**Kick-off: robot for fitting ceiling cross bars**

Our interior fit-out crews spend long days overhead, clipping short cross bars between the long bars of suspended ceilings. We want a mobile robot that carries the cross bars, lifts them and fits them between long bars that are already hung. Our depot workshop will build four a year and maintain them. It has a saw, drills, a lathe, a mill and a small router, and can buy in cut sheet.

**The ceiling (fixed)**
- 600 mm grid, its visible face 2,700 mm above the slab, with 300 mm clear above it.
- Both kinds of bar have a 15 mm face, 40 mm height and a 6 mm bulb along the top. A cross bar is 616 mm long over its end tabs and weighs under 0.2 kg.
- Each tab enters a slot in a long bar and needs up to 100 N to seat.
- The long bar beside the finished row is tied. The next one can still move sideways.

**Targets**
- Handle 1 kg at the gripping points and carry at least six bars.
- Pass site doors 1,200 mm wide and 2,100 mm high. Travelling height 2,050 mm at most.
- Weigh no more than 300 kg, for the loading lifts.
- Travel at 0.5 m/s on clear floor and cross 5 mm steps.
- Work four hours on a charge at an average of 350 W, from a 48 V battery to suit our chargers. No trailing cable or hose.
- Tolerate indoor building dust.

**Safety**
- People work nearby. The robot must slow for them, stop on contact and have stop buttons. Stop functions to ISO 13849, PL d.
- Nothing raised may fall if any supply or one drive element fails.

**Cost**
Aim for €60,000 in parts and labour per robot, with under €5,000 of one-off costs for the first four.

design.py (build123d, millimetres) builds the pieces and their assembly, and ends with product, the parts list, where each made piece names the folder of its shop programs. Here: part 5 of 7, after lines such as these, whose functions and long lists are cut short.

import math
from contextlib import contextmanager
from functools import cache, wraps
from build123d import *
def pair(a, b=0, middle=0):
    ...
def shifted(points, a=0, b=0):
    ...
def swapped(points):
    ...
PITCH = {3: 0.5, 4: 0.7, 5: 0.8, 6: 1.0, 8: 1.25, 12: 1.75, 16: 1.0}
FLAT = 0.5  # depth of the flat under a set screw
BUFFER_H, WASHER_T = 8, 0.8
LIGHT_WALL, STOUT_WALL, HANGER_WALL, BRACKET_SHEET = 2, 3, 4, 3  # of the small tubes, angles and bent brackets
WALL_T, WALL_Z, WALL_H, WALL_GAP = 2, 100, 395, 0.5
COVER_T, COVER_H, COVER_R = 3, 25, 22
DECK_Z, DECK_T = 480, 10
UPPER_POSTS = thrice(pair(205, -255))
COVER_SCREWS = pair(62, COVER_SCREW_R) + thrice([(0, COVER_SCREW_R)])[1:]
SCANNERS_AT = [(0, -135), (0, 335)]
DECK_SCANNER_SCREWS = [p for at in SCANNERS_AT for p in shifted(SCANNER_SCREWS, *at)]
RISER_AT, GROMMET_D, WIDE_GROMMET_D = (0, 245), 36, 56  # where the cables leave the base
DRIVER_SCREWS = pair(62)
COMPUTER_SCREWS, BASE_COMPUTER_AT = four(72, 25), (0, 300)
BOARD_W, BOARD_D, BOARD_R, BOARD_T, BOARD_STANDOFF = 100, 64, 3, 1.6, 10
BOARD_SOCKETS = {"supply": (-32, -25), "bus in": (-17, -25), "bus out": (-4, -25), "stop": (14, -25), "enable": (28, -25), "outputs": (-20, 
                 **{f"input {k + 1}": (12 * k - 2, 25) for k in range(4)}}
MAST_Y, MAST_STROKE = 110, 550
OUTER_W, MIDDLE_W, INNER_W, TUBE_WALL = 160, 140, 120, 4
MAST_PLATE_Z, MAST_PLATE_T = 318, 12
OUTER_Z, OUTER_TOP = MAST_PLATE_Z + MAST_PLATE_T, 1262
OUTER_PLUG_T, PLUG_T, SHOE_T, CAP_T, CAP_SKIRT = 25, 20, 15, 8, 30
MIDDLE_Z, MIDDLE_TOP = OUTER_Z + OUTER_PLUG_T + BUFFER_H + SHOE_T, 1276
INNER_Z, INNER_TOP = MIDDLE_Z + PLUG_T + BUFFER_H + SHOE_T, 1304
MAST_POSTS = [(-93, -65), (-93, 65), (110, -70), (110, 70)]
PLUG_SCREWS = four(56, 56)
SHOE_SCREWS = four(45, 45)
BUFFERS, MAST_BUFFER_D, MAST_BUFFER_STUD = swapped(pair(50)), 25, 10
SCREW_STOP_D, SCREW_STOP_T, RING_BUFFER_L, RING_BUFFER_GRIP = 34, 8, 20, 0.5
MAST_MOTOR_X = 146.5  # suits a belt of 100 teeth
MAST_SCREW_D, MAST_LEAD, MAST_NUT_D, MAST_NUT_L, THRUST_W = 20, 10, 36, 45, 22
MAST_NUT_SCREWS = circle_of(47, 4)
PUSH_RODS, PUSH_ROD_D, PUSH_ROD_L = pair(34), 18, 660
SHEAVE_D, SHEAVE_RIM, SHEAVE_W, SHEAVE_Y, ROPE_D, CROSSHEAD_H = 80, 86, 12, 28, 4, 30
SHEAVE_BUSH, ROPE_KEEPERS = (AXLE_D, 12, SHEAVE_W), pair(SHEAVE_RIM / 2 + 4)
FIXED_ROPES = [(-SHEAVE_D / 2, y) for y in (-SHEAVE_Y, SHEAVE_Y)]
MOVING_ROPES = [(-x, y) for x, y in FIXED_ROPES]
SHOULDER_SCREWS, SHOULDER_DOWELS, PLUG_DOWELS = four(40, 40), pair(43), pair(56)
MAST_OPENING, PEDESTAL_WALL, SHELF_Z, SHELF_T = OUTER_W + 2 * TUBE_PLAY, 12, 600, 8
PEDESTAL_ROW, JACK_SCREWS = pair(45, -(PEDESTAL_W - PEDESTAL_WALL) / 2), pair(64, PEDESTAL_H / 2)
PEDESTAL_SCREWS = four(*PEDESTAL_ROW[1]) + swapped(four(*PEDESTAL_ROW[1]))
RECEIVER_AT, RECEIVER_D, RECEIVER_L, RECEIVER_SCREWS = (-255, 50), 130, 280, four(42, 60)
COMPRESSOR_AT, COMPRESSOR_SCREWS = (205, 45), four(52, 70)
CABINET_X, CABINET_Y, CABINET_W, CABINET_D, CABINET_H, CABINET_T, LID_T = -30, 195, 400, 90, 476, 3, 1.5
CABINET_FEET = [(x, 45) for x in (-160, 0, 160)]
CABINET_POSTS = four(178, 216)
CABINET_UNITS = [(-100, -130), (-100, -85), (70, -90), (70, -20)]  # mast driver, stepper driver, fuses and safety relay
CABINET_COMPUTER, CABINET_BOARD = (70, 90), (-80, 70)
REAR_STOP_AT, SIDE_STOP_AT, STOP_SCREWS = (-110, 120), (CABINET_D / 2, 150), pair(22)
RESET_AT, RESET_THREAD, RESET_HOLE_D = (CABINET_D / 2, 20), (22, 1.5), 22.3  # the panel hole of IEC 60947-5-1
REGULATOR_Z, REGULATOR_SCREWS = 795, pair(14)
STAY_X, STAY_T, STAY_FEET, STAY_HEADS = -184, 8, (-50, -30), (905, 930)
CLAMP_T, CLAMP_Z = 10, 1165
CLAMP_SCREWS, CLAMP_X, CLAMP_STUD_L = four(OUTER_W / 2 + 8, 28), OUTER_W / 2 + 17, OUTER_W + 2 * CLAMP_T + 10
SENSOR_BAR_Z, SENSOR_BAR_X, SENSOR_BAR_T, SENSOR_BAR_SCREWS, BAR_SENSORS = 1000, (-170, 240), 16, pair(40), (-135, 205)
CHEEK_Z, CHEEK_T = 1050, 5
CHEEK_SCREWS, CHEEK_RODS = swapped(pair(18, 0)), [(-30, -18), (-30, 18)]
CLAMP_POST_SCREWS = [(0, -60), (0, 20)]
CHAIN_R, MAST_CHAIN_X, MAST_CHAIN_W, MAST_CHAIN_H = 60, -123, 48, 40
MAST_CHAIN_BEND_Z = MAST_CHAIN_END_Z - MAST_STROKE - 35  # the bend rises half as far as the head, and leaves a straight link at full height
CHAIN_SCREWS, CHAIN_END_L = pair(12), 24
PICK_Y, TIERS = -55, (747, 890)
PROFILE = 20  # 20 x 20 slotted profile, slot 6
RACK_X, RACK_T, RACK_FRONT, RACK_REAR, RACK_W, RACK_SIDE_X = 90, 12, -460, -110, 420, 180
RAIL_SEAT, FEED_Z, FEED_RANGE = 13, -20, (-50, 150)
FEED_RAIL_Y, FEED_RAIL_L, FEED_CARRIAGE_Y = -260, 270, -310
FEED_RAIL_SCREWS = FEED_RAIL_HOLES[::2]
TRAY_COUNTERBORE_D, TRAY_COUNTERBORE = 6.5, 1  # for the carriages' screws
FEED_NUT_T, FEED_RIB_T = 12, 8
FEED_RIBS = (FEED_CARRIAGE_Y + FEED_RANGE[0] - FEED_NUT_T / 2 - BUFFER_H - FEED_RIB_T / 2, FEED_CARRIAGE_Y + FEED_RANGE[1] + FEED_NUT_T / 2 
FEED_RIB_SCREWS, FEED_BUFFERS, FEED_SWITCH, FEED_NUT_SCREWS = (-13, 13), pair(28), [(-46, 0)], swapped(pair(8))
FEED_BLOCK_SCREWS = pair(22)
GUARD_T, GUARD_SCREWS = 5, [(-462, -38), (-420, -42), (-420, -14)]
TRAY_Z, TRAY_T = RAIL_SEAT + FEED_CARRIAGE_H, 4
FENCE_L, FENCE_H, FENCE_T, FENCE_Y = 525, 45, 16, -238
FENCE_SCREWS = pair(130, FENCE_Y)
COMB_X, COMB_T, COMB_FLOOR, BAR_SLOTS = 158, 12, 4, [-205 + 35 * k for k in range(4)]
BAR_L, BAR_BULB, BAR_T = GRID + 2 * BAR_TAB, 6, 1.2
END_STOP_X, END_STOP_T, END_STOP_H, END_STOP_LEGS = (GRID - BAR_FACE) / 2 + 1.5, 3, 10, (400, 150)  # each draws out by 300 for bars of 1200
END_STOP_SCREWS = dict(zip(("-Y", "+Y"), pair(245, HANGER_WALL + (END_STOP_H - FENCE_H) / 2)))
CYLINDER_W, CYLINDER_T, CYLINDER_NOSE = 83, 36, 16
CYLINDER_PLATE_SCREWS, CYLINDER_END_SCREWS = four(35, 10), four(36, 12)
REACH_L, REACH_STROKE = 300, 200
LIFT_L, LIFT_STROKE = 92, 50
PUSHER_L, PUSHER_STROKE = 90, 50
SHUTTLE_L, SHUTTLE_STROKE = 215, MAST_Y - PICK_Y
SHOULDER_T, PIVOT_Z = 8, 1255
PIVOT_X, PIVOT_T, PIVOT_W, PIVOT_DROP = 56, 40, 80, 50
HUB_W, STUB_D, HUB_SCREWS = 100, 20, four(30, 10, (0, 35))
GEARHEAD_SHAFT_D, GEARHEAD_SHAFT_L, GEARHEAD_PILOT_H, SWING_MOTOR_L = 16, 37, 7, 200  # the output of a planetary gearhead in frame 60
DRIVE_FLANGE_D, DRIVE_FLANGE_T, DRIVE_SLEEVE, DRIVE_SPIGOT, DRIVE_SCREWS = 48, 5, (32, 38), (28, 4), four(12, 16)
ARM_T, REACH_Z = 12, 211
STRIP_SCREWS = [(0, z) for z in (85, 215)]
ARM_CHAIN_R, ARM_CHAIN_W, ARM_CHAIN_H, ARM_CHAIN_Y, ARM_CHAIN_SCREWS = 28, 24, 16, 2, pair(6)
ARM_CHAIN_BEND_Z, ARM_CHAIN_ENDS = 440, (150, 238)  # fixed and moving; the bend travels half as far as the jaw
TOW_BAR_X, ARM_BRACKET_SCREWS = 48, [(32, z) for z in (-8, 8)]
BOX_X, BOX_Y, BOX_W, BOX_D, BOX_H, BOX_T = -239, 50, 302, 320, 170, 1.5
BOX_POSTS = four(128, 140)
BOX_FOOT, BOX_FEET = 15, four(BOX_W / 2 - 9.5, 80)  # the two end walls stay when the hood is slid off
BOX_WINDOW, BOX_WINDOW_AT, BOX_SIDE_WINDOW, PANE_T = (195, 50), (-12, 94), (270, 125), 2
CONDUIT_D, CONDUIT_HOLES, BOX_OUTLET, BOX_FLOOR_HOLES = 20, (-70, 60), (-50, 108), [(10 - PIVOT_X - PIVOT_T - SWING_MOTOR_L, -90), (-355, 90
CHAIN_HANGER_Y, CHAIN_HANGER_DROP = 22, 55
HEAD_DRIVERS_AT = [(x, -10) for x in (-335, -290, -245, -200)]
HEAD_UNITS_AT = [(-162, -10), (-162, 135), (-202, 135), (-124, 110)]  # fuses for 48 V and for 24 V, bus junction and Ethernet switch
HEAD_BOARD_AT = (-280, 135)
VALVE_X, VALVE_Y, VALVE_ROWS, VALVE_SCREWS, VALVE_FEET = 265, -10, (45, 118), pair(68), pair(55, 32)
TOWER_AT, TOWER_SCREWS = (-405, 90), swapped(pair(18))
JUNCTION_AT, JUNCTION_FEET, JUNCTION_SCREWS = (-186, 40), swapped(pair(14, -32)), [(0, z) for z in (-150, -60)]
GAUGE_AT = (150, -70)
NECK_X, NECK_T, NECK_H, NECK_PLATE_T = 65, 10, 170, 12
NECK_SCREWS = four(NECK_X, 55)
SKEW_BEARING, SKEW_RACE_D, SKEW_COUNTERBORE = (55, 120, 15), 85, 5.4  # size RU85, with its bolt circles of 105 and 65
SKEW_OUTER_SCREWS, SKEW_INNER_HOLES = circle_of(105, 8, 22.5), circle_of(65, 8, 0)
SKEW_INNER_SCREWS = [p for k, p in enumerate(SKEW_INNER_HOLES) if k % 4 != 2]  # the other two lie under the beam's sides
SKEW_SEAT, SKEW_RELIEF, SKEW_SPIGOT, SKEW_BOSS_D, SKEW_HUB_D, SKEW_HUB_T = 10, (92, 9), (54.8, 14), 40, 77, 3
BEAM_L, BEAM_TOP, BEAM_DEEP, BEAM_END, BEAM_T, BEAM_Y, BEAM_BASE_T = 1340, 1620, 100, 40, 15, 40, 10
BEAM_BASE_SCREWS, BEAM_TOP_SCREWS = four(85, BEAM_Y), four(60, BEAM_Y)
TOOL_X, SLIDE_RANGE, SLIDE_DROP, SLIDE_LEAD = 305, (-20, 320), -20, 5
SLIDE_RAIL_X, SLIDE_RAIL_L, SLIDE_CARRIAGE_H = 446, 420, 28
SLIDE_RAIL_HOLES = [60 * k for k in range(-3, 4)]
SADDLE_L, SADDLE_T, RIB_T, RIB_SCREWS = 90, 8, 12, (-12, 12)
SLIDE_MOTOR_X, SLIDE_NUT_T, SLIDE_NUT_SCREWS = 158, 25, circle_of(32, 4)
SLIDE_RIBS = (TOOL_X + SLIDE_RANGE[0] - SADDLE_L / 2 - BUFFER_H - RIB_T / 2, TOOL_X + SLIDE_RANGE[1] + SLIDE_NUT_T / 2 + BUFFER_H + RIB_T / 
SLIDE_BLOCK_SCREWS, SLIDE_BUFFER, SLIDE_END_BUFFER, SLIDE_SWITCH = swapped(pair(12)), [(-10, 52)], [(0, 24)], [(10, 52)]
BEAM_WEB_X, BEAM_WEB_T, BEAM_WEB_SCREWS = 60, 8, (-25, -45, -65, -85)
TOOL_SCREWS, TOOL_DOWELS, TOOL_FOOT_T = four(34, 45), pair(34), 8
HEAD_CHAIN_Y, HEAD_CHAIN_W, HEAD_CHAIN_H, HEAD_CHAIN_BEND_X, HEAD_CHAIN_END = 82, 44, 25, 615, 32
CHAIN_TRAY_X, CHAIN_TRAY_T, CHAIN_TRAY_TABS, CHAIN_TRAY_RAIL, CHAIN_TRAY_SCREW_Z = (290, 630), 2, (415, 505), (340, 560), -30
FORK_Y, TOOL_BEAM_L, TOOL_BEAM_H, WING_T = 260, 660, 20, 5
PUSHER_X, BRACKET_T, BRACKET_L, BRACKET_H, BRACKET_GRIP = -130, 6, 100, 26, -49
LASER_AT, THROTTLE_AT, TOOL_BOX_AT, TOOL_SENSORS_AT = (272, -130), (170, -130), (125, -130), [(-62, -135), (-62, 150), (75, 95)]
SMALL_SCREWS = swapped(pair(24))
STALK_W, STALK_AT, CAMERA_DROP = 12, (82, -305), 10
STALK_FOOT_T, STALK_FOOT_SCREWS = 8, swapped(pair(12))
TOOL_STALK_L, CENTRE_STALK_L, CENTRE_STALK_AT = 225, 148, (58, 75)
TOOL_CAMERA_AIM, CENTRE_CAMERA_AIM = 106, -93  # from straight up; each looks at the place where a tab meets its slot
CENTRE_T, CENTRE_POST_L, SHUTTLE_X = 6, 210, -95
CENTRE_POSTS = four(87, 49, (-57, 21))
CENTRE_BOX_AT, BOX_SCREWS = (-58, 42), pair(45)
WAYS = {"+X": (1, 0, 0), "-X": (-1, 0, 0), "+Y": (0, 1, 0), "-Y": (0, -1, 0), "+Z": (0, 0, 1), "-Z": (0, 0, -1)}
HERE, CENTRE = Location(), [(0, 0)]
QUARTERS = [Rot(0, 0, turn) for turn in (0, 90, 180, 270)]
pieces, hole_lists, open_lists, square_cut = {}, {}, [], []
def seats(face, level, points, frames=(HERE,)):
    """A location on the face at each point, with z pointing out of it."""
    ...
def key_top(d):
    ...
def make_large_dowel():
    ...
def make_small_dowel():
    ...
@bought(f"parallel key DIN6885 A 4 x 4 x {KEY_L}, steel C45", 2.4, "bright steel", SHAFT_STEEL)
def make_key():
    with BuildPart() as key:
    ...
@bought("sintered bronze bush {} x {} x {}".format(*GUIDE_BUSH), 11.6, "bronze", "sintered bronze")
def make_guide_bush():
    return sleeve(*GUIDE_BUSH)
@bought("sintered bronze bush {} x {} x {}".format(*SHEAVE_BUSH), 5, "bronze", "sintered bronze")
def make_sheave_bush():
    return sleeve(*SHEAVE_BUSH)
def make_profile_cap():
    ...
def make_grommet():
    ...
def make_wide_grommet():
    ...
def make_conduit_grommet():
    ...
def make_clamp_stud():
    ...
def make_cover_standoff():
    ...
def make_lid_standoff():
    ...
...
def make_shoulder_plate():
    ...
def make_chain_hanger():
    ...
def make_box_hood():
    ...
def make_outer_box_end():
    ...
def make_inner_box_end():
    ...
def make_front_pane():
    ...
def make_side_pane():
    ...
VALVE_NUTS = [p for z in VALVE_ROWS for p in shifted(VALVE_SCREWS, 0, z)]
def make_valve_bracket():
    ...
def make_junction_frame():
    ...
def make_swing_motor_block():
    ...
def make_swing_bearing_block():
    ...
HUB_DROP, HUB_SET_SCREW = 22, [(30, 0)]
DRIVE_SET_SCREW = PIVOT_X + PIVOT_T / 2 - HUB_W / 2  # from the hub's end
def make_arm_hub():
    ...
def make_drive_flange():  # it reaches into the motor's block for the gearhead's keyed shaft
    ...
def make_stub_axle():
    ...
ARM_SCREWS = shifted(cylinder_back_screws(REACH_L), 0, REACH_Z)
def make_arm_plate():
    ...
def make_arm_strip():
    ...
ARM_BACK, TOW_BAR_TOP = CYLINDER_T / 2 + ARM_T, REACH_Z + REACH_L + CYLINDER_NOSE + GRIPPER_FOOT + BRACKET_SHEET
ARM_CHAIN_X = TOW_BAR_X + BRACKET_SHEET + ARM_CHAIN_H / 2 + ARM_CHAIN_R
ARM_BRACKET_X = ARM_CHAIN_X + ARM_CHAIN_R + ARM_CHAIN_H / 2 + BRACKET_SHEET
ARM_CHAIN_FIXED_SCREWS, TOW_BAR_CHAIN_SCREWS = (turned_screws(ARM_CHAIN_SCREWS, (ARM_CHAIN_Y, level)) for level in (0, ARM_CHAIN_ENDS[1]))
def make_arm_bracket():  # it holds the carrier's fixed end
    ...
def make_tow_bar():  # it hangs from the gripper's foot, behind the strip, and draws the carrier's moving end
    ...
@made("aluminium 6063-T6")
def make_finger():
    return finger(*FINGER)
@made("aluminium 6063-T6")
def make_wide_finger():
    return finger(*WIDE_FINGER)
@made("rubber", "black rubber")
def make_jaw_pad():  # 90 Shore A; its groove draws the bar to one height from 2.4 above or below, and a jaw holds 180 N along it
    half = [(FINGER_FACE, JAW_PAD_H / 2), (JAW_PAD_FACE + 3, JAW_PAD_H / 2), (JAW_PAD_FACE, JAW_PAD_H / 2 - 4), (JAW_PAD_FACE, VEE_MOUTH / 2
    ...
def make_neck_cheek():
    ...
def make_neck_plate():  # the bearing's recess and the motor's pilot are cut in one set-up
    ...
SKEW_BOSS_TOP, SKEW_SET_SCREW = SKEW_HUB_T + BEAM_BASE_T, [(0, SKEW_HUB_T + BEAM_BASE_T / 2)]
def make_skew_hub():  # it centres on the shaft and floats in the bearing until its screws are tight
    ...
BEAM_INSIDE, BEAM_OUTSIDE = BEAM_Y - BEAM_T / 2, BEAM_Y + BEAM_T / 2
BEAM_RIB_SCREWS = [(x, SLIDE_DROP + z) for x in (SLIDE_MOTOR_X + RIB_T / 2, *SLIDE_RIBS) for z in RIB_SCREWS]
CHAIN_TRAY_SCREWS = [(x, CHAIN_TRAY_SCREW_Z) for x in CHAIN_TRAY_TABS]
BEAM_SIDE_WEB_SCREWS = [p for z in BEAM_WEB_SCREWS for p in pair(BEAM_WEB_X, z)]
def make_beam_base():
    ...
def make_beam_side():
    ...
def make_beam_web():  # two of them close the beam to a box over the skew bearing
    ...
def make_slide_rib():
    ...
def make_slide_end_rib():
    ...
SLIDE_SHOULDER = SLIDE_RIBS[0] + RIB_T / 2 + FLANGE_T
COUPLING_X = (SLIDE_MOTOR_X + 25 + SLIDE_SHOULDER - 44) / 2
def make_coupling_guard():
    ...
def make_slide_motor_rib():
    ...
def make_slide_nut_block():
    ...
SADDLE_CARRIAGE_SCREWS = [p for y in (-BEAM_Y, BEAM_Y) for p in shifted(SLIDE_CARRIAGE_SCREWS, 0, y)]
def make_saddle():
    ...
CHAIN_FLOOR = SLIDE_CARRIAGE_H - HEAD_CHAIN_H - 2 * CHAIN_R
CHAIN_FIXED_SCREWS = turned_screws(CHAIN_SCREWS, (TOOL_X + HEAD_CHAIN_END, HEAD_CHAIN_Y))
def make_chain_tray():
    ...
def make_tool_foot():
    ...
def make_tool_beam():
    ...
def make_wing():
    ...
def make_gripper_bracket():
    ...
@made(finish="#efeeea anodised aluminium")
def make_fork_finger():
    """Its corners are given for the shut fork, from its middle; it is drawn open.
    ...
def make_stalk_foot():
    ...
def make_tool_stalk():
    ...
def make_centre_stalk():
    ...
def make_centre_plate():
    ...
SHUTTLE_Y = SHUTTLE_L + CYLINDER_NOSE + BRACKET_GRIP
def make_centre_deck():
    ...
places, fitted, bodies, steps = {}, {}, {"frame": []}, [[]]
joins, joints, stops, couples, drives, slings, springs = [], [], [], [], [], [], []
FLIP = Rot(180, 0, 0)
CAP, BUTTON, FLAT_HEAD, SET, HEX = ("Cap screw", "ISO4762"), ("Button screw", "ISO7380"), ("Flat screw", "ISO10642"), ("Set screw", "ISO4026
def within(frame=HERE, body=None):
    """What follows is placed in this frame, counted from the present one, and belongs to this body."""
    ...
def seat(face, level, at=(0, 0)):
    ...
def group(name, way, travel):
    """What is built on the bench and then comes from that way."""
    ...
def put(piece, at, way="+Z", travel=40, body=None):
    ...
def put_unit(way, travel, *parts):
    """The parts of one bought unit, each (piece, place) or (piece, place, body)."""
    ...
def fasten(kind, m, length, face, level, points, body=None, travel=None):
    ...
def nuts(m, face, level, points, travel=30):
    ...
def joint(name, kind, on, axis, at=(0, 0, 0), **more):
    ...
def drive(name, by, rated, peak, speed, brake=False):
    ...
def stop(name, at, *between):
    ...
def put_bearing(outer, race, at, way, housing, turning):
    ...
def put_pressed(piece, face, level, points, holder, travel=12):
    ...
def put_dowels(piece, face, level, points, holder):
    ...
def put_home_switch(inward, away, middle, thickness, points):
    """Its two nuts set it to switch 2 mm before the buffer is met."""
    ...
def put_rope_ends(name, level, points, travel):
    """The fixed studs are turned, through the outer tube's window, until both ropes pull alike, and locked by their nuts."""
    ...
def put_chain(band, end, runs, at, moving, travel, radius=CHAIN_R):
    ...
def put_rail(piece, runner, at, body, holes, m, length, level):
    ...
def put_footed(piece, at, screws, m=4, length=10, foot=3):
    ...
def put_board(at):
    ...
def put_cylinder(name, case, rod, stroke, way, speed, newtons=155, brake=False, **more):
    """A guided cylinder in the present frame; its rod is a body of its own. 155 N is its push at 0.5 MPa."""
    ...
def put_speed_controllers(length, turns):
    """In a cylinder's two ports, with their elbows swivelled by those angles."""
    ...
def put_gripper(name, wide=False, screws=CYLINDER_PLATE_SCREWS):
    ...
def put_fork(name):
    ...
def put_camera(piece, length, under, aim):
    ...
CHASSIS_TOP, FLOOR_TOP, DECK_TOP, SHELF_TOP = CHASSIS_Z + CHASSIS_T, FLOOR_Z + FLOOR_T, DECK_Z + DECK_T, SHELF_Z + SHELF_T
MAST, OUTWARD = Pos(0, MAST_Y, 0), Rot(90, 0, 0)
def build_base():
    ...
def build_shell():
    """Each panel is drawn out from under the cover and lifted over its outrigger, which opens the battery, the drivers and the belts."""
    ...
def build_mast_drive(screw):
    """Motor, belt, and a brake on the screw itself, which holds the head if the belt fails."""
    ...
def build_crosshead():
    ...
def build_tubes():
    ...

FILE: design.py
def build_mast():
    """The ball screw lifts the middle tube; two ropes over its sheaves lift the inner tube twice as far. They are reeved before the tubes go on."""
    middle_top, inner_top = MIDDLE_Z + PLUG_T, INNER_Z + PLUG_T
    shoulder, sheave_z = OUTER_Z + THRUST_W, middle_top + PUSH_ROD_L + CROSSHEAD_H / 2
    with group("mast", "+Z", 280):
        plug = put(make_outer_plug, Pos(0, 0, OUTER_Z))
        put_dowels(make_large_dowel, "-Z", OUTER_Z + 12, PLUG_DOWELS, plug)
        rings = put_unit("-Z", 30, (make_thrust_bearing, Pos(0, 0, shoulder)), (make_thrust_bearing_race, Pos(0, 0, shoulder), "mast screw"))
        joins.append([rings[0], plug, "press"])
        put(make_mast_plate, Pos(0, 0, MAST_PLATE_Z), "-Z")
        fasten(CAP, 8, 25, "-Z", MAST_PLATE_Z, PLUG_SCREWS)
        pads = put(make_mast_buffer, seats("+Z", OUTER_Z + OUTER_PLUG_T, BUFFERS), "+Z", 15)
        with group("hoist", "+Z", 120), within(body="mast"):
            put(make_middle_plug, Pos(0, 0, MIDDLE_Z))
            screw, nut = put_unit("-Z", 620, (make_mast_screw, Pos(0, 0, shoulder), "mast screw"), (make_mast_nut, Pos(0, 0, MIDDLE_Z)))
            fasten(CAP, 5, 25, "-Z", MIDDLE_Z - 10, MAST_NUT_SCREWS)
            put(make_push_rod, seats("+Z", middle_top, PUSH_RODS))
            fasten(CAP, 8, 35, "-Z", MIDDLE_Z, PUSH_RODS)
            lower_shoe = put(make_middle_shoe, Pos(0, 0, MIDDLE_Z - SHOE_T), "-Z", 130)
            fasten(FLAT_HEAD, 5, 25, "-Z", MIDDLE_Z - SHOE_T, SHOE_SCREWS)
            upper_pads = put(make_mast_buffer, seats("+Z", middle_top, BUFFERS), "+Z", 15)
            with group("inner foot", "+Z", 680), within(body="mast top"):
                put(make_inner_plug, Pos(0, 0, INNER_Z))
                upper_shoe = put(make_inner_shoe, Pos(0, 0, INNER_Z - SHOE_T), "-Z")
                fasten(FLAT_HEAD, 5, 25, "-Z", INNER_Z - SHOE_T, SHOE_SCREWS)
            with within(Pos(0, 0, shoulder + MAST_THREAD_L), "mast screw"):
                end = put(make_ring_buffer, Pos(0, 0, -RING_BUFFER_L))
                joins.append([end, screw, "press"])
                put(make_screw_stop, HERE)
                fasten(CAP, 8, 22, "+Z", SCREW_STOP_T, CENTRE)
            with within(Pos(0, 0, sheave_z)):
                crosshead = build_crosshead()
        put(make_mast_lock_nut, Pos(0, 0, OUTER_Z) * FLIP, "-Z", 90, "mast screw")
        with within(body="mast top"):
            put_rope_ends("moving", inner_top, MOVING_ROPES, 20)
        put_rope_ends("fixed", OUTER_Z + OUTER_PLUG_T, FIXED_ROPES, 100)
        with within(Pos(0, 0, sheave_z), "mast"):
            for face in FRONT_AND_BACK:
                put_dowels(make_large_dowel, face, side_of(face, CROSSHEAD_D - 16), ROPE_KEEPERS, crosshead)
        build_tubes()
        motor = build_mast_drive(screw)
    fasten(CAP, 8, 25, "+Z", OUTER_Z, MAST_POSTS)
    joint("mast", "slide", "frame", "+Z", (0, 0, OUTER_TOP), range=[0, MAST_STROKE])
    joint("mast top", "slide", "mast", "+Z", (0, 0, MIDDLE_TOP), range=[0, MAST_STROKE])
    joint("mast screw", "hinge", "frame", "+Z", (0, 0, shoulder - THRUST_W / 2))
    joint("mast motor", "hinge", "frame", "+Z", (MAST_MOTOR_X, 0, OUTER_Z))
    stop("mast", 0, lower_shoe, pads[0])
    stop("mast", MAST_STROKE, nut, end)
    stop("mast top", 0, upper_shoe, upper_pads[0])
    couples.extend([{"follows": "mast screw", "drive": "mast", "ratio": -360 / MAST_LEAD, "between": [screw, nut], "unit": True},
                    {"follows": "mast top", "drive": "mast", "ratio": 1, "cable": True}])
    drive("mast", motor, 2100, 6300, 150, brake=True)  # 1.27 N m x 3 on a lead of 10

def build_deck():
    with group("deck", "+Z", 860):
        put(make_deck_plate, Pos(0, 0, DECK_Z))
        for quarter in QUARTERS:
            put(make_pedestal_plate, MAST * Pos(0, 0, DECK_TOP) * quarter)
        put(make_cover_standoff, seats("+Z", DECK_TOP, COVER_SCREWS))
        put(make_scanner, [Pos(*at, DECK_TOP) * Rot(0, 0, turn) for at, turn in zip(SCANNERS_AT, (0, 180))])
        fasten(CAP, 5, 20, "-Z", DECK_Z, shifted(PEDESTAL_SCREWS, 0, MAST_Y) + COVER_SCREWS + DECK_SCANNER_SCREWS)
    fasten(CAP, 8, 25, "+Z", DECK_TOP, UPPER_POSTS)
    with within(Pos(0, 0, WALL_Z + WALL_H)):
        with group("cover", "+Z", 840):
            put(make_top_cover, HERE)
            put(make_wide_grommet, Pos(*RISER_AT, COVER_H), "+Z", 12)
        fasten(BUTTON, 5, 12, "+Z", COVER_H, COVER_SCREWS)


def build_rack_sides():
    for x in (-1, 1):
        put(make_rack_side_bar, Pos(x * RACK_SIDE_X, (RACK_FRONT + RACK_REAR) / 2, PROFILE / 2), (x, 0, 0), 50)
    for face, level in (("-Y", RACK_FRONT - PROFILE / 2), ("+Y", RACK_REAR + PROFILE / 2)):
        fasten(BUTTON, 5, 30, face, level, pair(RACK_SIDE_X, PROFILE / 2))
    for at in pair(RACK_POST_X, RACK_FRONT):
        put_pressed(make_profile_cap, "-Z", -RACK_POST_L, [at], put(make_rack_post, Pos(*at), "-Z", 20))
    fasten(BUTTON, 5, 30, "+Z", PROFILE, pair(RACK_POST_X, RACK_FRONT))


def build_fence():
    """The two end stops pass each other inside it; a set screw holds each against one wall."""
    put(make_fence, HERE)
    wall = FENCE_T / 2 - HANGER_WALL
    for (face, at), y, turn in zip(END_STOP_SCREWS.items(), (wall - END_STOP_T, -wall), (180, 0)):
        put(make_end_stop, Pos(0, y, at[1]) * Rot(0, turn, 0), (math.copysign(1, at[0]), 0, 0), END_STOP_LEGS[0])
        fasten(SET, 5, 10, face, side_of(face, 2 * (10 + END_STOP_T - wall)), [at])


def build_tier(name, beam):
    """Two beams with a feed screw between them and a tray on their rails."""
    front, rear = FEED_RIBS
    with within(Pos(0, 0, FEED_Z)):
        rib = put(make_feed_rib, Pos(0, front, 0))
        front_pads = put(make_buffer, seats("+Y", front + FEED_RIB_T / 2, FEED_BUFFERS), "+Y", 10)
        put_home_switch("+Y", "-Y", front, FEED_RIB_T, FEED_SWITCH)
        case, screw = put_unit("-Y", FEED_SCREW_L + 10, (make_feed_motor, seat("+Y", front - FEED_RIB_T / 2)), (make_feed_screw, seat("+Y", front - FEED_RIB_T / 2), name + " screw"))
        fasten(CAP, 3, 12, "+Y", front + FEED_RIB_T / 2, motor_screws(FRAME_17))
        with within(Pos(0, FEED_CARRIAGE_Y, 0), name), group(name + " nut", "+Y", 200):
            lug = put(make_feed_nut_block, HERE)
            nut = put(make_feed_nut, seat("+Y", FEED_NUT_T / 2), "+Y", 15)
            fasten(CAP, 3, 12, "+Y", FEED_NUT_T / 2 + 3.5, FEED_NUT_SCREWS)
        with group(name + " bearing", "+Y", 25):
            rib = put(make_feed_rib, Pos(0, rear, 0))
            race = put_bearing(make_feed_bearing, make_feed_bearing_race, seat("+Y", rear + FEED_RIB_T / 2), "+Y", rib, name + " screw")
            rear_pads = put(make_buffer, seats("-Y", rear - FEED_RIB_T / 2, FEED_BUFFERS), "-Y", 10)
        joins.append([race, screw, "press"])
        joint(name + " screw", "hinge", "frame", "+Y", (0, front, 0))
    for face in ("-X", "+X"):
        put(beam, Pos(side_of(face, 2 * RACK_X), 0, 0), face)
        fasten(CAP, 4, 20, face, side_of(face, 2 * RACK_X + RACK_T), RIB_SCREWS_IN_BEAM)
    for y in (RACK_FRONT, RACK_REAR):
        bar = put(make_rack_cross_bar, Pos(0, y, PROFILE / 2))
        for face in ("-X", "+X"):
            put_pressed(make_profile_cap, face, side_of(face, RACK_W), [(y, PROFILE / 2)], bar)
    fasten(BUTTON, 5, 30, "+Z", PROFILE, pair(RACK_X, RACK_FRONT) + pair(RACK_X, RACK_REAR))
    for x in (-RACK_X, RACK_X):
        with within(Pos(x, FEED_RAIL_Y, RAIL_SEAT) * Rot(0, 0, 90)):
            put_rail(make_feed_rail, make_feed_carriage, FEED_CARRIAGE_Y - FEED_RAIL_Y, name, FEED_RAIL_SCREWS, 3, 10, 4)
    with within(Pos(0, 0, TRAY_Z), name):
        with group(name + " tray", "+Z", 40):
            put(make_tray, HERE)
            with within(Pos(0, FENCE_Y, TRAY_T + FENCE_H / 2)), group(name + " fence", "+Z", 40):
                build_fence()
            combs = put(make_comb, seats("+Z", TRAY_T, pair(COMB_X)))
            put(make_washer, seats("-Z", 0, FENCE_SCREWS), "-Z", 10)  # they keep the screws' tips clear of the end stops
            fasten(BUTTON, 4, 8, "-Z", -WASHER_T, FENCE_SCREWS)
            fasten(BUTTON, 4, 12, "-Z", 0, TRAY_COMB_SCREWS)
        fasten(CAP, 3, 6, "+Z", TRAY_T - TRAY_COUNTERBORE, TRAY_CARRIAGE_SCREWS)
        fasten(CAP, 4, 12, "+Z", TRAY_T, shifted(FEED_BLOCK_SCREWS, 0, FEED_CARRIAGE_Y))
    joint(name, "slide", "frame", "+Y", (0, FEED_CARRIAGE_Y, RAIL_SEAT + 5), range=list(FEED_RANGE))
    stop(name, FEED_RANGE[0], lug, front_pads[0])
    stop(name, FEED_RANGE[1], lug, rear_pads[0])
    couples.append({"follows": name + " screw", "drive": name, "ratio": -360 / 4, "between": [screw, nut], "unit": True})
    drive(name, (case, screw), 150, 250, 50)
    return combs


def load_tier(name, combs):
    for tee in put(make_cross_tee, [Pos(0, y, TRAY_Z + TRAY_T + COMB_FLOOR) for y in BAR_SLOTS[:3]], "+X", BAR_L, name):
        joins.extend([tee, comb, "rests"] for comb in combs)
    steps[-1][-1] = {"put": steps[-1][-1]["put"], "path": [[0, 0, END_STOP_H + 1], [BAR_L, 0, 0]]}


CABINET = MAST * Pos(CABINET_X, CABINET_Y, CABINET_Z)
REGULATOR = Plane((-CABINET_W / 2, CABINET_D / 2, REGULATOR_Z - CABINET_Z), (0, -1, 0), (-1, 0, 0)).location


def put_stop_station(at, wall, length):
    with within(at):
        put_unit("+Z", 20, (make_stop_box, HERE), (make_stop_button, Pos(0, 0, 50)))
        fasten(BUTTON, 4, length, "-Z", -wall, STOP_SCREWS)


def build_shelf():
    with group("shelf", "+Z", 720):
        put(make_shelf, MAST * Pos(0, 0, SHELF_Z))
        with within(Pos(0, 0, TIERS[0])):
            with group("lower tier", "+Z", 40):
                lower = build_tier("lower feed", make_lower_rack_beam)
                for face in ("-X", "+X"):
                    put(make_rack_guard, Pos(side_of(face, 2 * RACK_X + RACK_T + GUARD_T), 0, 0), face, 130)
                    fasten(BUTTON, 5, 16, face, side_of(face, 2 * RACK_X + RACK_T + 2 * GUARD_T), GUARD_SCREWS)
                build_rack_sides()
        fasten(CAP, 6, 20, "-Z", SHELF_Z, shifted(RACK_FOOT_SCREWS, 0, MAST_Y))
        with within(Pos(0, 0, TIERS[1])):
            with group("upper tier", "+Z", 80):
                upper = build_tier("upper feed", make_upper_rack_beam)
                build_rack_sides()
            for face in ("-X", "+X"):
                fasten(BUTTON, 5, 16, face, side_of(face, 2 * RACK_X + RACK_T + 2 * GUARD_T), GUARD_SCREWS)
        with within(CABINET):
            with group("cabinet", "+Z", 40):
                put_pressed(make_press_nut, "-Y", 0, CABINET_NUTS, put(make_cabinet, HERE))
                put(make_wide_grommet, seat("-Y", 0, CABINET_INLET), "-Y", 12)
                put(make_grommet, seats("-Y", 0, CABINET_OUTLETS), "-Y", 12)
                put_stop_station(seat("+X", CABINET_W / 2, SIDE_STOP_AT), CABINET_T, 10)
                put(make_reset_button, seat("+X", CABINET_W / 2, RESET_AT), "+X", 50)
                put(make_reset_nut, seat("-X", CABINET_W / 2 - CABINET_T, RESET_AT), "-X", 50)
                put(make_lid_standoff, seats("+Y", CABINET_T, CABINET_POSTS), "+Y", 90)
                fasten(BUTTON, 4, 12, "-Y", 0, CABINET_POSTS)
                with within(REGULATOR):
                    put(make_regulator, HERE)
                    fasten(CAP, 4, 10, "-Z", -CABINET_T, REGULATOR_SCREWS)
            fasten(CAP, 5, 10, "+Z", CABINET_T - CABINET_H / 2, CABINET_FEET)
        with within(MAST):
            put(make_stay, Pos(STAY_X, 0, SHELF_TOP), "-Y", 20)
            fasten(CAP, 4, 16, "-Z", SHELF_Z, [(STAY_X, y) for y in STAY_FEET])
            fasten(CAP, 4, 12, "+Y", CABINET_Y + CABINET_T, [(STAY_X, z) for z in STAY_HEADS])
            put(make_receiver, Pos(*RECEIVER_AT, SHELF_TOP))
            fasten(CAP, 5, 14, "-Z", SHELF_Z, shifted(RECEIVER_SCREWS, *RECEIVER_AT))
            put_footed(make_compressor, Pos(*COMPRESSOR_AT, SHELF_TOP), COMPRESSOR_SCREWS, 5, 12, 4)
    with within(MAST):
        fasten(CAP, 5, 20, "+Z", SHELF_TOP, PEDESTAL_SCREWS)
        for face in ALL_ROUND:
            fasten(SET, 8, 12, face, side_of(face, OUTER_W + 2 * 12), shifted(JACK_SCREWS, 0, DECK_TOP))
        with within(Pos(0, 0, CLAMP_Z)):
            with group("rear clamp", "+Z", 290):
                put(make_rear_clamp, Pos(0, OUTER_W / 2, 0))
                put(make_tie_standoff, seats("+Y", OUTER_W / 2 + CLAMP_T, TIE_SCREWS), "+Y", 20)
                fasten(FLAT_HEAD, 5, 20, "-Y", OUTER_W / 2, TIE_SCREWS)
            fasten(CAP, 5, 12, "+Y", CABINET_Y + CABINET_T, TIE_SCREWS, travel=110)
            with within(Pos(0, -OUTER_W / 2, 0)):
                with group("front clamp", "-Y", 60):
                    put(make_front_clamp, HERE)
                    put(make_clamp_post, Pos(0, -CLAMP_T - 10, 0), "-Y")
                    fasten(CAP, 5, 10, "-Y", -CLAMP_T - LIGHT_WALL, CLAMP_POST_SCREWS, travel=35)
                    with within(Pos(0, -CLAMP_T - SENSOR_BAR_T / 2, SENSOR_BAR_Z - CLAMP_Z)):
                        put(make_sensor_bar, HERE, "-Y")
                        fasten(CAP, 5, 25, "-Y", -SENSOR_BAR_T / 2, SENSOR_BAR_SCREWS)
                        for x in BAR_SENSORS:
                            put_footed(make_bar_sensor, Pos(x, 0, 10) * Rot(0, 0, 90), SMALL_SCREWS)
                    with within(Pos(0, -CLAMP_T / 2, CHEEK_Z - CLAMP_Z)):
                        for face in ("-X", "+X"):
                            put(make_cheek, Pos(side_of(face, OUTER_W + CHEEK_T), 0, 0), face, 15)
                            if face == "-X":
                                put(make_cheek_standoff, seats("+X", -OUTER_W / 2, CHEEK_RODS), "-Y", 20)
                            fasten(BUTTON, 4, 12, face, side_of(face, OUTER_W + 2 * CHEEK_T), CHEEK_SCREWS + CHEEK_RODS)
                put(make_clamp_stud, seats("-Y", -CLAMP_T - 10, CLAMP_SCREWS), "-Y", CLAMP_STUD_L + 10)
                nuts(6, "-Y", -CLAMP_T, CLAMP_SCREWS)
        put_chain(make_mast_chain, make_mast_chain_end, MAST_CHAIN_RUNS, Plane((MAST_CHAIN_X, 0, MAST_CHAIN_BEND_Z), (0, 0, -1), (0, -1, 0)).location, "mast top", 800)
        fasten(CAP, 4, 14, "+Y", OUTER_W / 2 + CLAMP_T, shifted(CLAMP_CHAIN_SCREWS, 0, CLAMP_Z))
    with within(CABINET):
        for piece, at in zip((make_servo_driver, make_stepper_driver, make_fuse_block, make_safety_relay), CABINET_UNITS):
            put_footed(piece, seat("+Y", CABINET_T, at), DRIVER_SCREWS)
        put_footed(make_computer, seat("+Y", CABINET_T, CABINET_COMPUTER), COMPUTER_SCREWS)
        put_board(seat("+Y", CABINET_T, CABINET_BOARD))
        with within(Pos(0, CABINET_D, 0)):
            with group("lid", "+Y", 30):
                put(make_cabinet_lid, HERE)
                put_stop_station(seat("+Y", LID_T, REAR_STOP_AT), LID_T, 8)
            fasten(BUTTON, 4, 10, "+Y", LID_T, CABINET_POSTS)
    return lower, upper


SHOULDER, PIVOT, BEAM = MAST * Pos(0, 0, INNER_TOP), Pos(0, PICK_Y, PIVOT_Z), MAST * Pos(0, 0, BEAM_TOP)


def build_shoulder():
    with group("shoulder", "+Z", 220):
        put(make_shoulder_plate, HERE)
        put(make_neck_cheek, seats("+Z", SHOULDER_T, pair(NECK_X)))
        fasten(CAP, 5, 20, "-Z", 0, NECK_SCREWS)
        put(make_box_standoff, seats("+Z", SHOULDER_T, shifted(BOX_POSTS, BOX_X, BOX_Y)))
        fasten(CAP, 4, 16, "-Z", 0, shifted(BOX_POSTS, BOX_X, BOX_Y))
        put(make_chain_hanger, Pos(MAST_CHAIN_X, -OUTER_W / 2, 0), "-Z")
        fasten(CAP, 4, 12, "+Z", SHOULDER_T, CHAIN_HANGER_SCREWS)
        with within(Pos(*JUNCTION_AT)):
            put(make_junction_frame, HERE, "-Z")
            fasten(CAP, 4, 10, "-Z", -BRACKET_SHEET, JUNCTION_FEET)
            put(make_terminal_box, seat("-X", -BRACKET_SHEET, (0, sum(z for _, z in JUNCTION_SCREWS) / 2)), "-X", 90)
            fasten(BUTTON, 4, 10, "+X", 0, JUNCTION_SCREWS)
        with within(Pos(*TOWER_AT) * FLIP):
            put_unit("+Z", 30, (make_tower_base, HERE), *[(piece, Pos(0, 0, TOWER_POLE + k * TOWER_TIER)) for k, piece in enumerate((make_red_lamp, make_amber_lamp, make_green_lamp, make_tower_cap))])
        put(make_pressure_unit, Pos(*GAUGE_AT) * FLIP, "-Z")
        fasten(CAP, 4, 14, "+Z", SHOULDER_T, shifted(TOWER_SCREWS, *TOWER_AT) + shifted(REGULATOR_SCREWS, *GAUGE_AT))
        with within(Pos(0, 0, SHOULDER_T)):
            for piece, at in zip([make_servo_driver] * 4 + [make_fuse_block] * 2 + [make_bus_junction, make_ethernet_switch], HEAD_DRIVERS_AT + HEAD_UNITS_AT):
                put_footed(piece, Pos(*at) * QUARTERS[1], DRIVER_SCREWS)
            put_board(Pos(*HEAD_BOARD_AT))
            with within(Pos(VALVE_X, VALVE_Y, 0)):
                put_pressed(make_press_nut, "+Y", BRACKET_SHEET, VALVE_NUTS, put_footed(make_valve_bracket, HERE, VALVE_FEET))
                for z in VALVE_ROWS:
                    put_footed(make_valve_manifold, seat("-Y", 0, (0, z)), VALVE_SCREWS)
    fasten(CAP, 8, 25, "+Z", SHOULDER_T, SHOULDER_SCREWS)
    fasten(CAP, 4, 8, "-Y", -OUTER_W / 2 - HANGER_WALL, shifted(CHAIN_SCREWS, MAST_CHAIN_X, -CHAIN_HANGER_DROP))
    with within(Pos(BOX_X, BOX_Y, SHOULDER_T)):
        with group("outer box end", "+Z", 180):
            wall = put(make_outer_box_end, HERE)
            joins.append([put(make_side_pane, seat("+X", BRACKET_SHEET - BOX_W / 2, (0, BOX_H / 2)) * Rot(0, 0, -90), "+X", 20), wall, "glue"])
            put(make_conduit_grommet, seats("-X", BRACKET_SHEET - BOX_W / 2, [(y, BOX_H / 2) for y in CONDUIT_HOLES]), "-X", 12)
        put(make_inner_box_end, HERE, "+Z", 180)
        fasten(CAP, 4, 10, "+Z", BRACKET_SHEET, BOX_FEET)
        put(make_wide_grommet, seat("+X", BOX_W / 2, BOX_OUTLET), "-X", 12)
        with group("box hood", "-X", 320):
            hood = put(make_box_hood, HERE)
            joins.append([put(make_front_pane, seat("+Y", BOX_T - BOX_D / 2, BOX_WINDOW_AT), "+Y", 20), hood, "glue"])
        fasten(BUTTON, 4, 10, "+Z", BOX_H, BOX_POSTS)


def build_arm_chain():
    """The carrier that takes the jaw's tube and leads through the reach's stroke."""
    with group("arm chain", "+Z", TOW_BAR_TOP - ARM_CHAIN_ENDS[0] + 80):
        put_chain(make_arm_chain, make_arm_chain_end, ARM_CHAIN_RUNS, seat("-X", ARM_CHAIN_X, (ARM_CHAIN_Y, ARM_CHAIN_BEND_Z)), "reach", 40, ARM_CHAIN_R)
        put(make_tow_bar, HERE, "-X", 40, "reach")
        fasten(FLAT_HEAD, 3, 8, "-X", TOW_BAR_X, TOW_BAR_CHAIN_SCREWS, "reach")
    fasten(CAP, 5, 16, "+Z", TOW_BAR_TOP, CYLINDER_PLATE_SCREWS[2:], "reach")
    with within(Pos(0, 0, ARM_CHAIN_ENDS[0])):
        put(make_arm_bracket, HERE, "+Y", 50)
        fasten(BUTTON, 4, 12, "+Y", ARM_BACK + BRACKET_SHEET, ARM_BRACKET_SCREWS)
        fasten(CAP, 3, 8, "+X", ARM_BRACKET_X, ARM_CHAIN_FIXED_SCREWS)


def build_picker():
    outer, key_down = PIVOT_X + PIVOT_T, Rot(0, 0, 180)
    with group("picker", "-Y", 110):
        with within(body="swing"):
            put(make_arm_hub, HERE)
            put(make_stub_axle, seat("+X", HUB_W / 2) * key_down, "+X", 50)
            fasten(SET, 6, 12, "-Z", FLAT - HUB_DROP, HUB_SET_SCREW)
            put(make_drive_flange, seat("-X", -HUB_W / 2) * key_down, "-X", 10)
            fasten(CAP, 4, 14, "-X", -HUB_W / 2 - DRIVE_FLANGE_T, DRIVE_SCREWS)
            put(make_arm_plate, Pos(0, CYLINDER_T / 2, 0), "+Y")
            fasten(CAP, 6, 25, "+Y", ARM_BACK, HUB_SCREWS)
            with within(Pos(0, 0, REACH_Z)):
                put_cylinder("reach", make_reach_cylinder, make_reach_rod, REACH_STROKE, "-Y", 200, 118, brake=True)
                put_speed_controllers(REACH_L, (0, 0))
                put(make_arm_strip, Pos(CYLINDER_W / 2, 0, 0), "+X")
                fasten(BUTTON, 4, 8, "+X", CYLINDER_W / 2 + STOUT_WALL, STRIP_SCREWS)
                with within(Pos(0, 0, REACH_L + CYLINDER_NOSE), "reach"):
                    put_gripper("picker jaw", screws=CYLINDER_PLATE_SCREWS[:2])
            fasten(BUTTON, 5, 20, "+Y", ARM_BACK, ARM_SCREWS)
            build_arm_chain()
        with group("swing drive", "-X", 50):
            put(make_swing_motor_block, Pos(-outer + PIVOT_T / 2, 0, 0))
            motor = put_unit("-X", 50, (make_swing_motor, seat("+X", -outer) * Rot(0, 0, -90)), (make_swing_motor_shaft, seat("+X", -outer) * key_down, "swing"))
            fasten(CAP, 5, 16, "-X", -outer - GEARHEAD_FLANGE, motor_screws(FRAME_60))
        fasten(SET, 4, 6, "-Z", -key_top(GEARHEAD_SHAFT_D) - 6, [(-HUB_W / 2 - DRIVE_SET_SCREW, 0)], "swing", PIVOT_DROP)
        with group("swing bearing", "+X", 25):
            housing = put(make_swing_bearing_block, Pos(outer - PIVOT_T / 2, 0, 0))
            joins.append([put_bearing(make_swing_bearing, make_swing_bearing_race, seat("-X", PIVOT_X), "-X", housing, "swing"), "Stub axle-1", "press"])
    fasten(CAP, 6, 20, "+Z", INNER_TOP + SHOULDER_T - PIVOT_Z, shifted(PIVOT_BLOCK_SCREWS, 0, MAST_Y - PICK_Y))
    joint("swing", "hinge", "mast top", "+X", range=[0, 180], after={"mast": 300})
    drive("swing", motor, 40, 72, 90, brake=True)


def build_neck():
    with within(Pos(0, 0, SHOULDER_T + NECK_H)):
        with group("skew drive", "+Z", 160):
            put(make_neck_plate, HERE)
            motor = put_unit("-Z", 45, (make_skew_motor, Rot(0, 0, 90)), (make_skew_motor_shaft, HERE, "skew"))
            fasten(CAP, 5, 14, "-Z", -GEARHEAD_FLANGE, motor_screws(FRAME_60))
            put_unit("+Z", 35, (make_skew_bearing, Pos(0, 0, SKEW_SEAT)), (make_skew_bearing_race, Pos(0, 0, SKEW_SEAT), "skew"))
            fasten(CAP, 5, 20, "+Z", SKEW_SEAT + SKEW_BEARING[2] - SKEW_COUNTERBORE, SKEW_OUTER_SCREWS)
            with within(Pos(0, 0, SKEW_SEAT + SKEW_BEARING[2]), "skew"):
                put(make_skew_hub, HERE, "+Z", 35)
                fasten(SET, 4, 8, "+X", key_top(GEARHEAD_SHAFT_D) + 8, SKEW_SET_SCREW)
        fasten(CAP, 5, 25, "+Z", NECK_PLATE_T, NECK_SCREWS)
        joint("skew", "hinge", "mast top", "+Z", (0, 0, SKEW_SEAT + SKEW_BEARING[2] / 2), range=[-15, 15])
        drive("skew", motor, 12, 30, 30, brake=True)

def build_slide_drive(hand):
    """Motor, coupling, ball screw and its two ribs, as one unit."""
    name, (inner, outer) = f"{hand} slide", SLIDE_RIBS
    turning = name + " screw"
    screw, nut = put_unit("+Z", 30, (make_slide_screw, seat("+X", SLIDE_SHOULDER), turning), (make_slide_nut, seat("+X", TOOL_X - SLIDE_NUT_T / 2), name))
    lug = put(make_slide_nut_block, Pos(TOOL_X, 0, 0), "+X", 390, name)
    fasten(CAP, 4, 20, "-X", TOOL_X - SLIDE_NUT_T / 2 - 10, SLIDE_NUT_SCREWS, name)
    pads = []
    for piece, x, inward, away, buffer in ((make_slide_rib, inner, "+X", "-X", SLIDE_BUFFER), (make_slide_end_rib, outer, "-X", "+X", SLIDE_END_BUFFER)):
        with group(f"{name} rib at {x:g}", away, 60):
            rib = put(piece, Pos(x, 0, 0))
            for face in (inward, away) if x == inner else (inward,):
                if face == away:  # the lock nut clamps both races on it
                    put(make_bearing_spacer, seat(away, x + SPACER_L / 2), away, 12, turning)
                race = put_bearing(make_slide_bearing, make_slide_bearing_race, seat(face, x + side_of(face, RIB_T)), face, rib, turning)
                joins.append([race, screw, "press"])
            pads += put(make_buffer, seats(inward, x + side_of(inward, RIB_T), buffer), inward, 10)
            if x == inner:
                put_home_switch(inward, away, x, RIB_T, SLIDE_SWITCH)
    put(make_slide_lock_nut, seat("-X", inner - RIB_T / 2 - FLANGE_T), "-X", 40, turning)
    put(make_coupling, seat("+X", COUPLING_X), "-X", 20, turning)
    with group(name + " motor", "-X", 60):
        rib = put(make_slide_motor_rib, Pos(SLIDE_MOTOR_X + RIB_T / 2, 0, 0))
        motor = put_unit("-X", 35, (make_slide_motor, seat("+X", SLIDE_MOTOR_X) * Rot(0, 0, 180)), (make_slide_motor_shaft, seat("+X", SLIDE_MOTOR_X), turning))
        fasten(CAP, 4, 14, "-X", SLIDE_MOTOR_X - FLANGE_40, motor_screws(FRAME_40))
        joins.append([put(make_coupling_guard, seat("+X", COUPLING_X), "+X", 30), rib, "glue"])
    fasten(SET, 4, 6, "+Z", 10 - FLAT, shifted(swapped(COUPLING_SCREWS), COUPLING_X), turning, 14)
    joint(turning, "hinge", "skew", "+X", (inner, 0, 0))
    couples.append({"follows": turning, "drive": name, "ratio": -360 / SLIDE_LEAD, "between": [screw, nut], "unit": True})
    drive(name, motor, 210, 630, 200)  # 0.19 N m on a lead of 5
    stop(name, SLIDE_RANGE[1], lug, pads[1])
    return pads[0]


LIFT_Z = SLIDE_CARRIAGE_H + SADDLE_T + TOOL_FOOT_T
TOOL_Z, WING_TOP = LIFT_Z + LIFT_L + CYLINDER_NOSE, TOOL_BEAM_H + WING_T
PUSHER = Plane((PUSHER_X, 0, WING_TOP + CYLINDER_T / 2), (0, -1, 0), (1, 0, 0)).location
CENTRE_TOP = 2 * CENTRE_T + CENTRE_POST_L
SHUTTLE = Plane((SHUTTLE_X, SHUTTLE_Y, CENTRE_TOP + CYLINDER_T / 2), (-1, 0, 0), (0, -1, 0)).location
HALVES = {"right": HERE, "left": Rot(0, 0, 180)}


def put_bracket_and_gripper(length, name, turn, wide=False):
    with within(Pos(0, 0, length + CYLINDER_NOSE)):
        put(make_gripper_bracket, HERE, "-Y", 50)
        fasten(CAP, 5, 16, "+Z", BRACKET_T, CYLINDER_PLATE_SCREWS)
        with within(seat("-Y", -BRACKET_H, (0, BRACKET_GRIP)) * Rot(0, 0, turn)):
            put_gripper(name, wide)


def build_tool(hand):
    with group(f"{hand} tool", "+Z", 40):
        put(make_tool_foot, Pos(0, 0, LIFT_Z - TOOL_FOOT_T))
        with within(Pos(0, 0, LIFT_Z) * Rot(0, 0, 90)):
            put_cylinder(f"{hand} lift", make_lift_cylinder, make_lift_rod, LIFT_STROKE, "+Z", 50)
            fasten(FLAT_HEAD, 5, 16, "-Z", -TOOL_FOOT_T, CYLINDER_END_SCREWS)
    fasten(CAP, 5, 16, "+Z", LIFT_Z, TOOL_SCREWS)
    with within(Pos(0, 0, TOOL_Z), f"{hand} lift"):
        put(make_tool_beam, Pos(0, 0, TOOL_BEAM_H / 2))
        with group(f"{hand} wing", "+Z", 80):
            put(make_wing, Pos(0, 0, TOOL_BEAM_H))
            put(make_sensor_box, Pos(*TOOL_BOX_AT, TOOL_BEAM_H) * FLIP, "-Z")
            fasten(FLAT_HEAD, 4, 12, "+Z", WING_TOP, shifted(BOX_SCREWS, *TOOL_BOX_AT))
            for piece, at in ((make_laser_sensor, LASER_AT), *[(make_photo_sensor, at) for at in TOOL_SENSORS_AT]):
                put_footed(piece, Pos(*at, WING_TOP), SMALL_SCREWS, 4, 8)
            put_footed(make_throttle_block, Pos(*THROTTLE_AT, WING_TOP), SMALL_SCREWS, 4, 8, 4)
            with within(PUSHER):
                put_cylinder(f"{hand} pusher", make_pusher_cylinder, make_pusher_rod, PUSHER_STROKE, "-Y", 50)
                fasten(CAP, 5, 12, "+Y", CYLINDER_T / 2 + WING_T, cylinder_back_screws(PUSHER_L))
        fasten(FLAT_HEAD, 5, 35, "+Z", WING_TOP, swapped(CYLINDER_PLATE_SCREWS))
        with within(PUSHER, f"{hand} pusher"):
            put_bracket_and_gripper(PUSHER_L, f"{hand} jaw", 90)
        for k, y in enumerate((-FORK_Y, FORK_Y), 1):
            with within(Pos(0, y, TOOL_BEAM_H)):
                put_fork(f"{hand} fork {k}")
        if hand == "left":
            put(make_stalk_foot, Pos(0, STALK_AT[1], TOOL_BEAM_H))
            fasten(CAP, 4, 20, "+Z", TOOL_BEAM_H + STALK_FOOT_T, shifted(STALK_FOOT_SCREWS, 0, STALK_AT[1]))
            with within(Pos(*STALK_AT, TOOL_BEAM_H + STALK_FOOT_T) * Rot(0, 0, 180)):
                put_camera(make_tool_stalk, TOOL_STALK_L, STALK_FOOT_T, TOOL_CAMERA_AIM)


def build_head():
    pads = {}
    with group("beam", "+Z", 40):
        put(make_beam_base, Pos(0, 0, -BEAM_DEEP - BEAM_BASE_T))
        put(make_beam_side, [half * Pos(0, BEAM_Y, 0) for half in HALVES.values()])
        fasten(FLAT_HEAD, 5, 20, "-Z", -BEAM_DEEP - BEAM_BASE_T, BEAM_BASE_SCREWS)
        put(make_beam_web, [half * Pos(BEAM_WEB_X, 0, 0) for half in HALVES.values()], "+Z", BEAM_DEEP)
        for face in FRONT_AND_BACK:
            fasten(BUTTON, 4, 25, face, side_of(face, 2 * BEAM_OUTSIDE), BEAM_SIDE_WEB_SCREWS)
        for hand, half in HALVES.items():
            with within(half):
                with within(Pos(0, 0, SLIDE_DROP)), group(f"{hand} slide drive", "+Z", 70):
                    pads[hand] = build_slide_drive(hand)
                for face in FRONT_AND_BACK:
                    fasten(BUTTON, 5, 22, face, side_of(face, 2 * BEAM_OUTSIDE), BEAM_RIB_SCREWS)
    fasten(CAP, 5, 25, "+Z", -BEAM_DEEP, SKEW_INNER_SCREWS)
    for hand, half in HALVES.items():
        name = f"{hand} slide"
        with within(half):
            for y in (-BEAM_Y, BEAM_Y):
                with within(Pos(SLIDE_RAIL_X, y, 0)):
                    put_rail(make_slide_rail, make_slide_carriage, TOOL_X - SLIDE_RAIL_X, name, SLIDE_RAIL_HOLES, 4, 20, 15 - 5.3)
            with group(f"{hand} chain", "+Y", 30):
                put(make_chain_tray, HERE)
                put_chain(make_head_chain, make_head_chain_end, HEAD_CHAIN_RUNS, Pos(HEAD_CHAIN_BEND_X, HEAD_CHAIN_Y, CHAIN_FLOOR + HEAD_CHAIN_H / 2 + CHAIN_R), name, 40)
                fasten(BUTTON, 4, 6, "-Z", CHAIN_FLOOR - CHAIN_TRAY_T, CHAIN_FIXED_SCREWS)
            fasten(BUTTON, 4, 10, "+Y", BEAM_OUTSIDE + CHAIN_TRAY_T, CHAIN_TRAY_SCREWS)
            with within(Pos(TOOL_X, 0, 0), name):
                saddle, top = put(make_saddle, Pos(0, 0, SLIDE_CARRIAGE_H)), SLIDE_CARRIAGE_H + SADDLE_T
                put_dowels(make_small_dowel, "+Z", SLIDE_CARRIAGE_H + 1, TOOL_DOWELS, saddle)
                fasten(FLAT_HEAD, 4, 12, "+Z", top, SADDLE_CARRIAGE_SCREWS)
                fasten(FLAT_HEAD, 5, 20, "+Z", top, SLIDE_BLOCK_SCREWS)
                fasten(CAP, 4, 12, "+Z", top, turned_screws(CHAIN_SCREWS, (HEAD_CHAIN_END, HEAD_CHAIN_Y)))
                build_tool(hand)
                joint(name, "slide", "skew", "+X", (0, 0, 10), range=list(SLIDE_RANGE))
            stop(name, SLIDE_RANGE[0], saddle, pads[hand])
    with group("centre", "+Z", 320):
        put(make_centre_plate, HERE)
        put(make_centre_standoff, seats("+Z", CENTRE_T, CENTRE_POSTS))
        fasten(FLAT_HEAD, 5, 16, "-Z", 0, CENTRE_POSTS)
    fasten(CAP, 5, 16, "+Z", CENTRE_T, BEAM_TOP_SCREWS)
    with group("centre deck", "+Z", 130):
        put(make_centre_deck, Pos(0, 0, CENTRE_TOP - CENTRE_T))
        put(make_input_box, Pos(*CENTRE_BOX_AT, CENTRE_TOP - CENTRE_T) * FLIP, "-Z")
        fasten(FLAT_HEAD, 4, 12, "+Z", CENTRE_TOP, shifted(BOX_SCREWS, *CENTRE_BOX_AT))
        with within(Pos(*CENTRE_STALK_AT, CENTRE_TOP) * QUARTERS[3]):
            put_camera(make_centre_stalk, CENTRE_STALK_L, CENTRE_T, CENTRE_CAMERA_AIM)
        with within(SHUTTLE):
            with group("shuttle", "-Y", 40):
                put_cylinder("shuttle", make_shuttle_cylinder, make_shuttle_rod, SHUTTLE_STROKE, "-Y", 200)
                put_speed_controllers(SHUTTLE_L, (180, -90))
            fasten(CAP, 5, 12, "+Y", CYLINDER_T / 2 + CENTRE_T, cylinder_back_screws(SHUTTLE_L))
            with within(body="shuttle"):
                put_bracket_and_gripper(SHUTTLE_L, "centre jaw", 0, wide=True)
    fasten(FLAT_HEAD, 5, 16, "+Z", CENTRE_TOP, CENTRE_POSTS)


def build_robot():
    build_base()
    with within(MAST):
        build_mast()
    build_deck()
    combs = build_shelf()
    build_shell()
    with within(body="mast top"):
        with within(SHOULDER):
            build_shoulder()
            build_neck()
        with within(PIVOT):
            build_picker()
    with within(BEAM, "skew"):
        build_head()
    for name, level, pair_of_combs in zip(("lower feed", "upper feed"), TIERS, combs):
        with within(Pos(0, 0, level)):
            load_tier(name, pair_of_combs)

def parts_list():
    """The pieces, each bought one with the threads that its function tapped."""
    for name, holes in hole_lists.items():
        taps = [h for h in holes if "tap" in h]
        if taps and "bought" in pieces[name]:
            pieces[name]["threads"] = pieces[name].get("threads", []) + [
                {"male": False, "d": h["tap"], "pitch": PITCH[h["tap"]], "from": list(h["at"]), "to": list(Vector(h["at"]) + Vector(h["along"]) * h["depth"])} for h in taps]
    return pieces


# ---- Cables, air tubes and ropes. A way is a list of corners

cables = []
RED, ORANGE, YELLOW, GREEN, TEAL, BLUE, SLATE, PINK, GREY, PALE, DARK = (
    f"#{colour} rubber" for colour in ("b3261e", "d9701a", "d9b21a", "2f8f45", "2c8478", "1f6f9e", "6f94a4", "b0628c", "77797e", "c4c0b4", "1b1c1e"))


def via(body, *corners, frame=HERE):
    return [(body, (frame * Pos(*corner)).position) for corner in corners]


def plug(copy, at, way="+Z", lead=40):
    """The way out of a socket, in the copy's own coordinates."""
    return via(fitted[copy][0], at, Vector(at) + Vector(WAYS[way]) * lead, frame=fitted[copy][1])


def lay(d, colour, start, end, *between, radius=0):
    """From socket to socket. Each corner is rounded to the radius, four diameters if none is given, or as far as its legs allow."""
    way = start + sum(between, []) + end[::-1]
    spots = [spot for _, spot in way]
    legs = [b - a for a, b in zip(spots, spots[1:])]
    wants = [0, *(max(radius, 4 * d) * math.tan(math.radians(a.get_angle(b)) / 2) for a, b in zip(legs, legs[1:])), 0]
    room = [1, *(leg.length / max(before + after, leg.length) for leg, before, after in zip(legs, wants, wants[1:])), 1]
    through = []
    for k, leg in enumerate(legs):
        along = leg.normalized()
        first, last = spots[k] + along * wants[k] * min(room[k:k + 2]), spots[k + 1] - along * wants[k + 1] * min(room[k + 1:k + 3])
        stations = [(way[k][0], first), (way[k + 1][0], last)]
        if (last - first).length < 2:
            del stations[0 if k == len(legs) - 1 else 1]
        through += [[body, [round(v, 2) for v in spot], [round(v, 4) for v in along]] for body, spot in stations]
    cables.append({"d": d, "finish": colour, "through": through})


def board(k, socket, lead=60):
    return plug(f"Control board-{k}", (*BOARD_SOCKETS[socket], BOARD_T), lead=lead)


def driver(k, socket, lead=40):
    x = {"safe in": -50, "supply": -32, "bus in": -6, "bus out": 6, "motor": 27, "brake": 39, "safe out": 50}[socket]
    return plug("Servo driver-4", (x, 6, 75), "+Y", lead) if k == 4 else plug(f"Servo driver-{k}", (x, 0, 80), lead=lead)


def port(copy, k, lead=40):
    return plug(copy, (UNIT_SOCKETS[k], 0, UNIT_H + 8), lead=lead)


def base_relay(socket, lead):
    k = ("supply", "link", "contactor", "board", "drivers", "front scanner", "rear scanner", "bands out", "bands back").index(socket)
    return plug("Safety relay-1", (*RELAY_SOCKETS[k], UNIT_H + 8), lead=lead)


def cabinet_relay(socket):
    k = ("supply", "buttons", "reset", "board", "head", "driver", "brake in", "brake out", "link").index(socket)
    return plug("Safety relay-2", (*RELAY_SOCKETS[k], UNIT_H + 8), lead=21)


def motor(copy, frame, length, lead=35):
    return plug(copy, (frame[0] / 2 + 8, 0, 10 - length), "+X", lead)


def fixed(*corners):
    return via("frame", *corners)


def raised(*corners):
    return via("mast top", *corners)


BASE_FUSES, CABINET_FUSES, HEAD_MOTOR_FUSES, HEAD_FUSES = (f"Fuse block-{k}" for k in (1, 2, 3, 4))
JUNCTION, SWITCH = "Bus junction-1", "Ethernet switch-1"
LOOM_Y = 382  # the cabinet's cables lie between its units and its lid


def riser(lane, low):
    """Up from that height in the base, and into the cabinet."""
    x, y = 12 * (lane % 3 - 1), 12 * (lane // 3 - 1)
    z = CABINET_HOLES[0][1] - y
    return fixed((x, RISER_AT[1] + y, low), (x, RISER_AT[1] + y, z), (x, LOOM_Y, z))
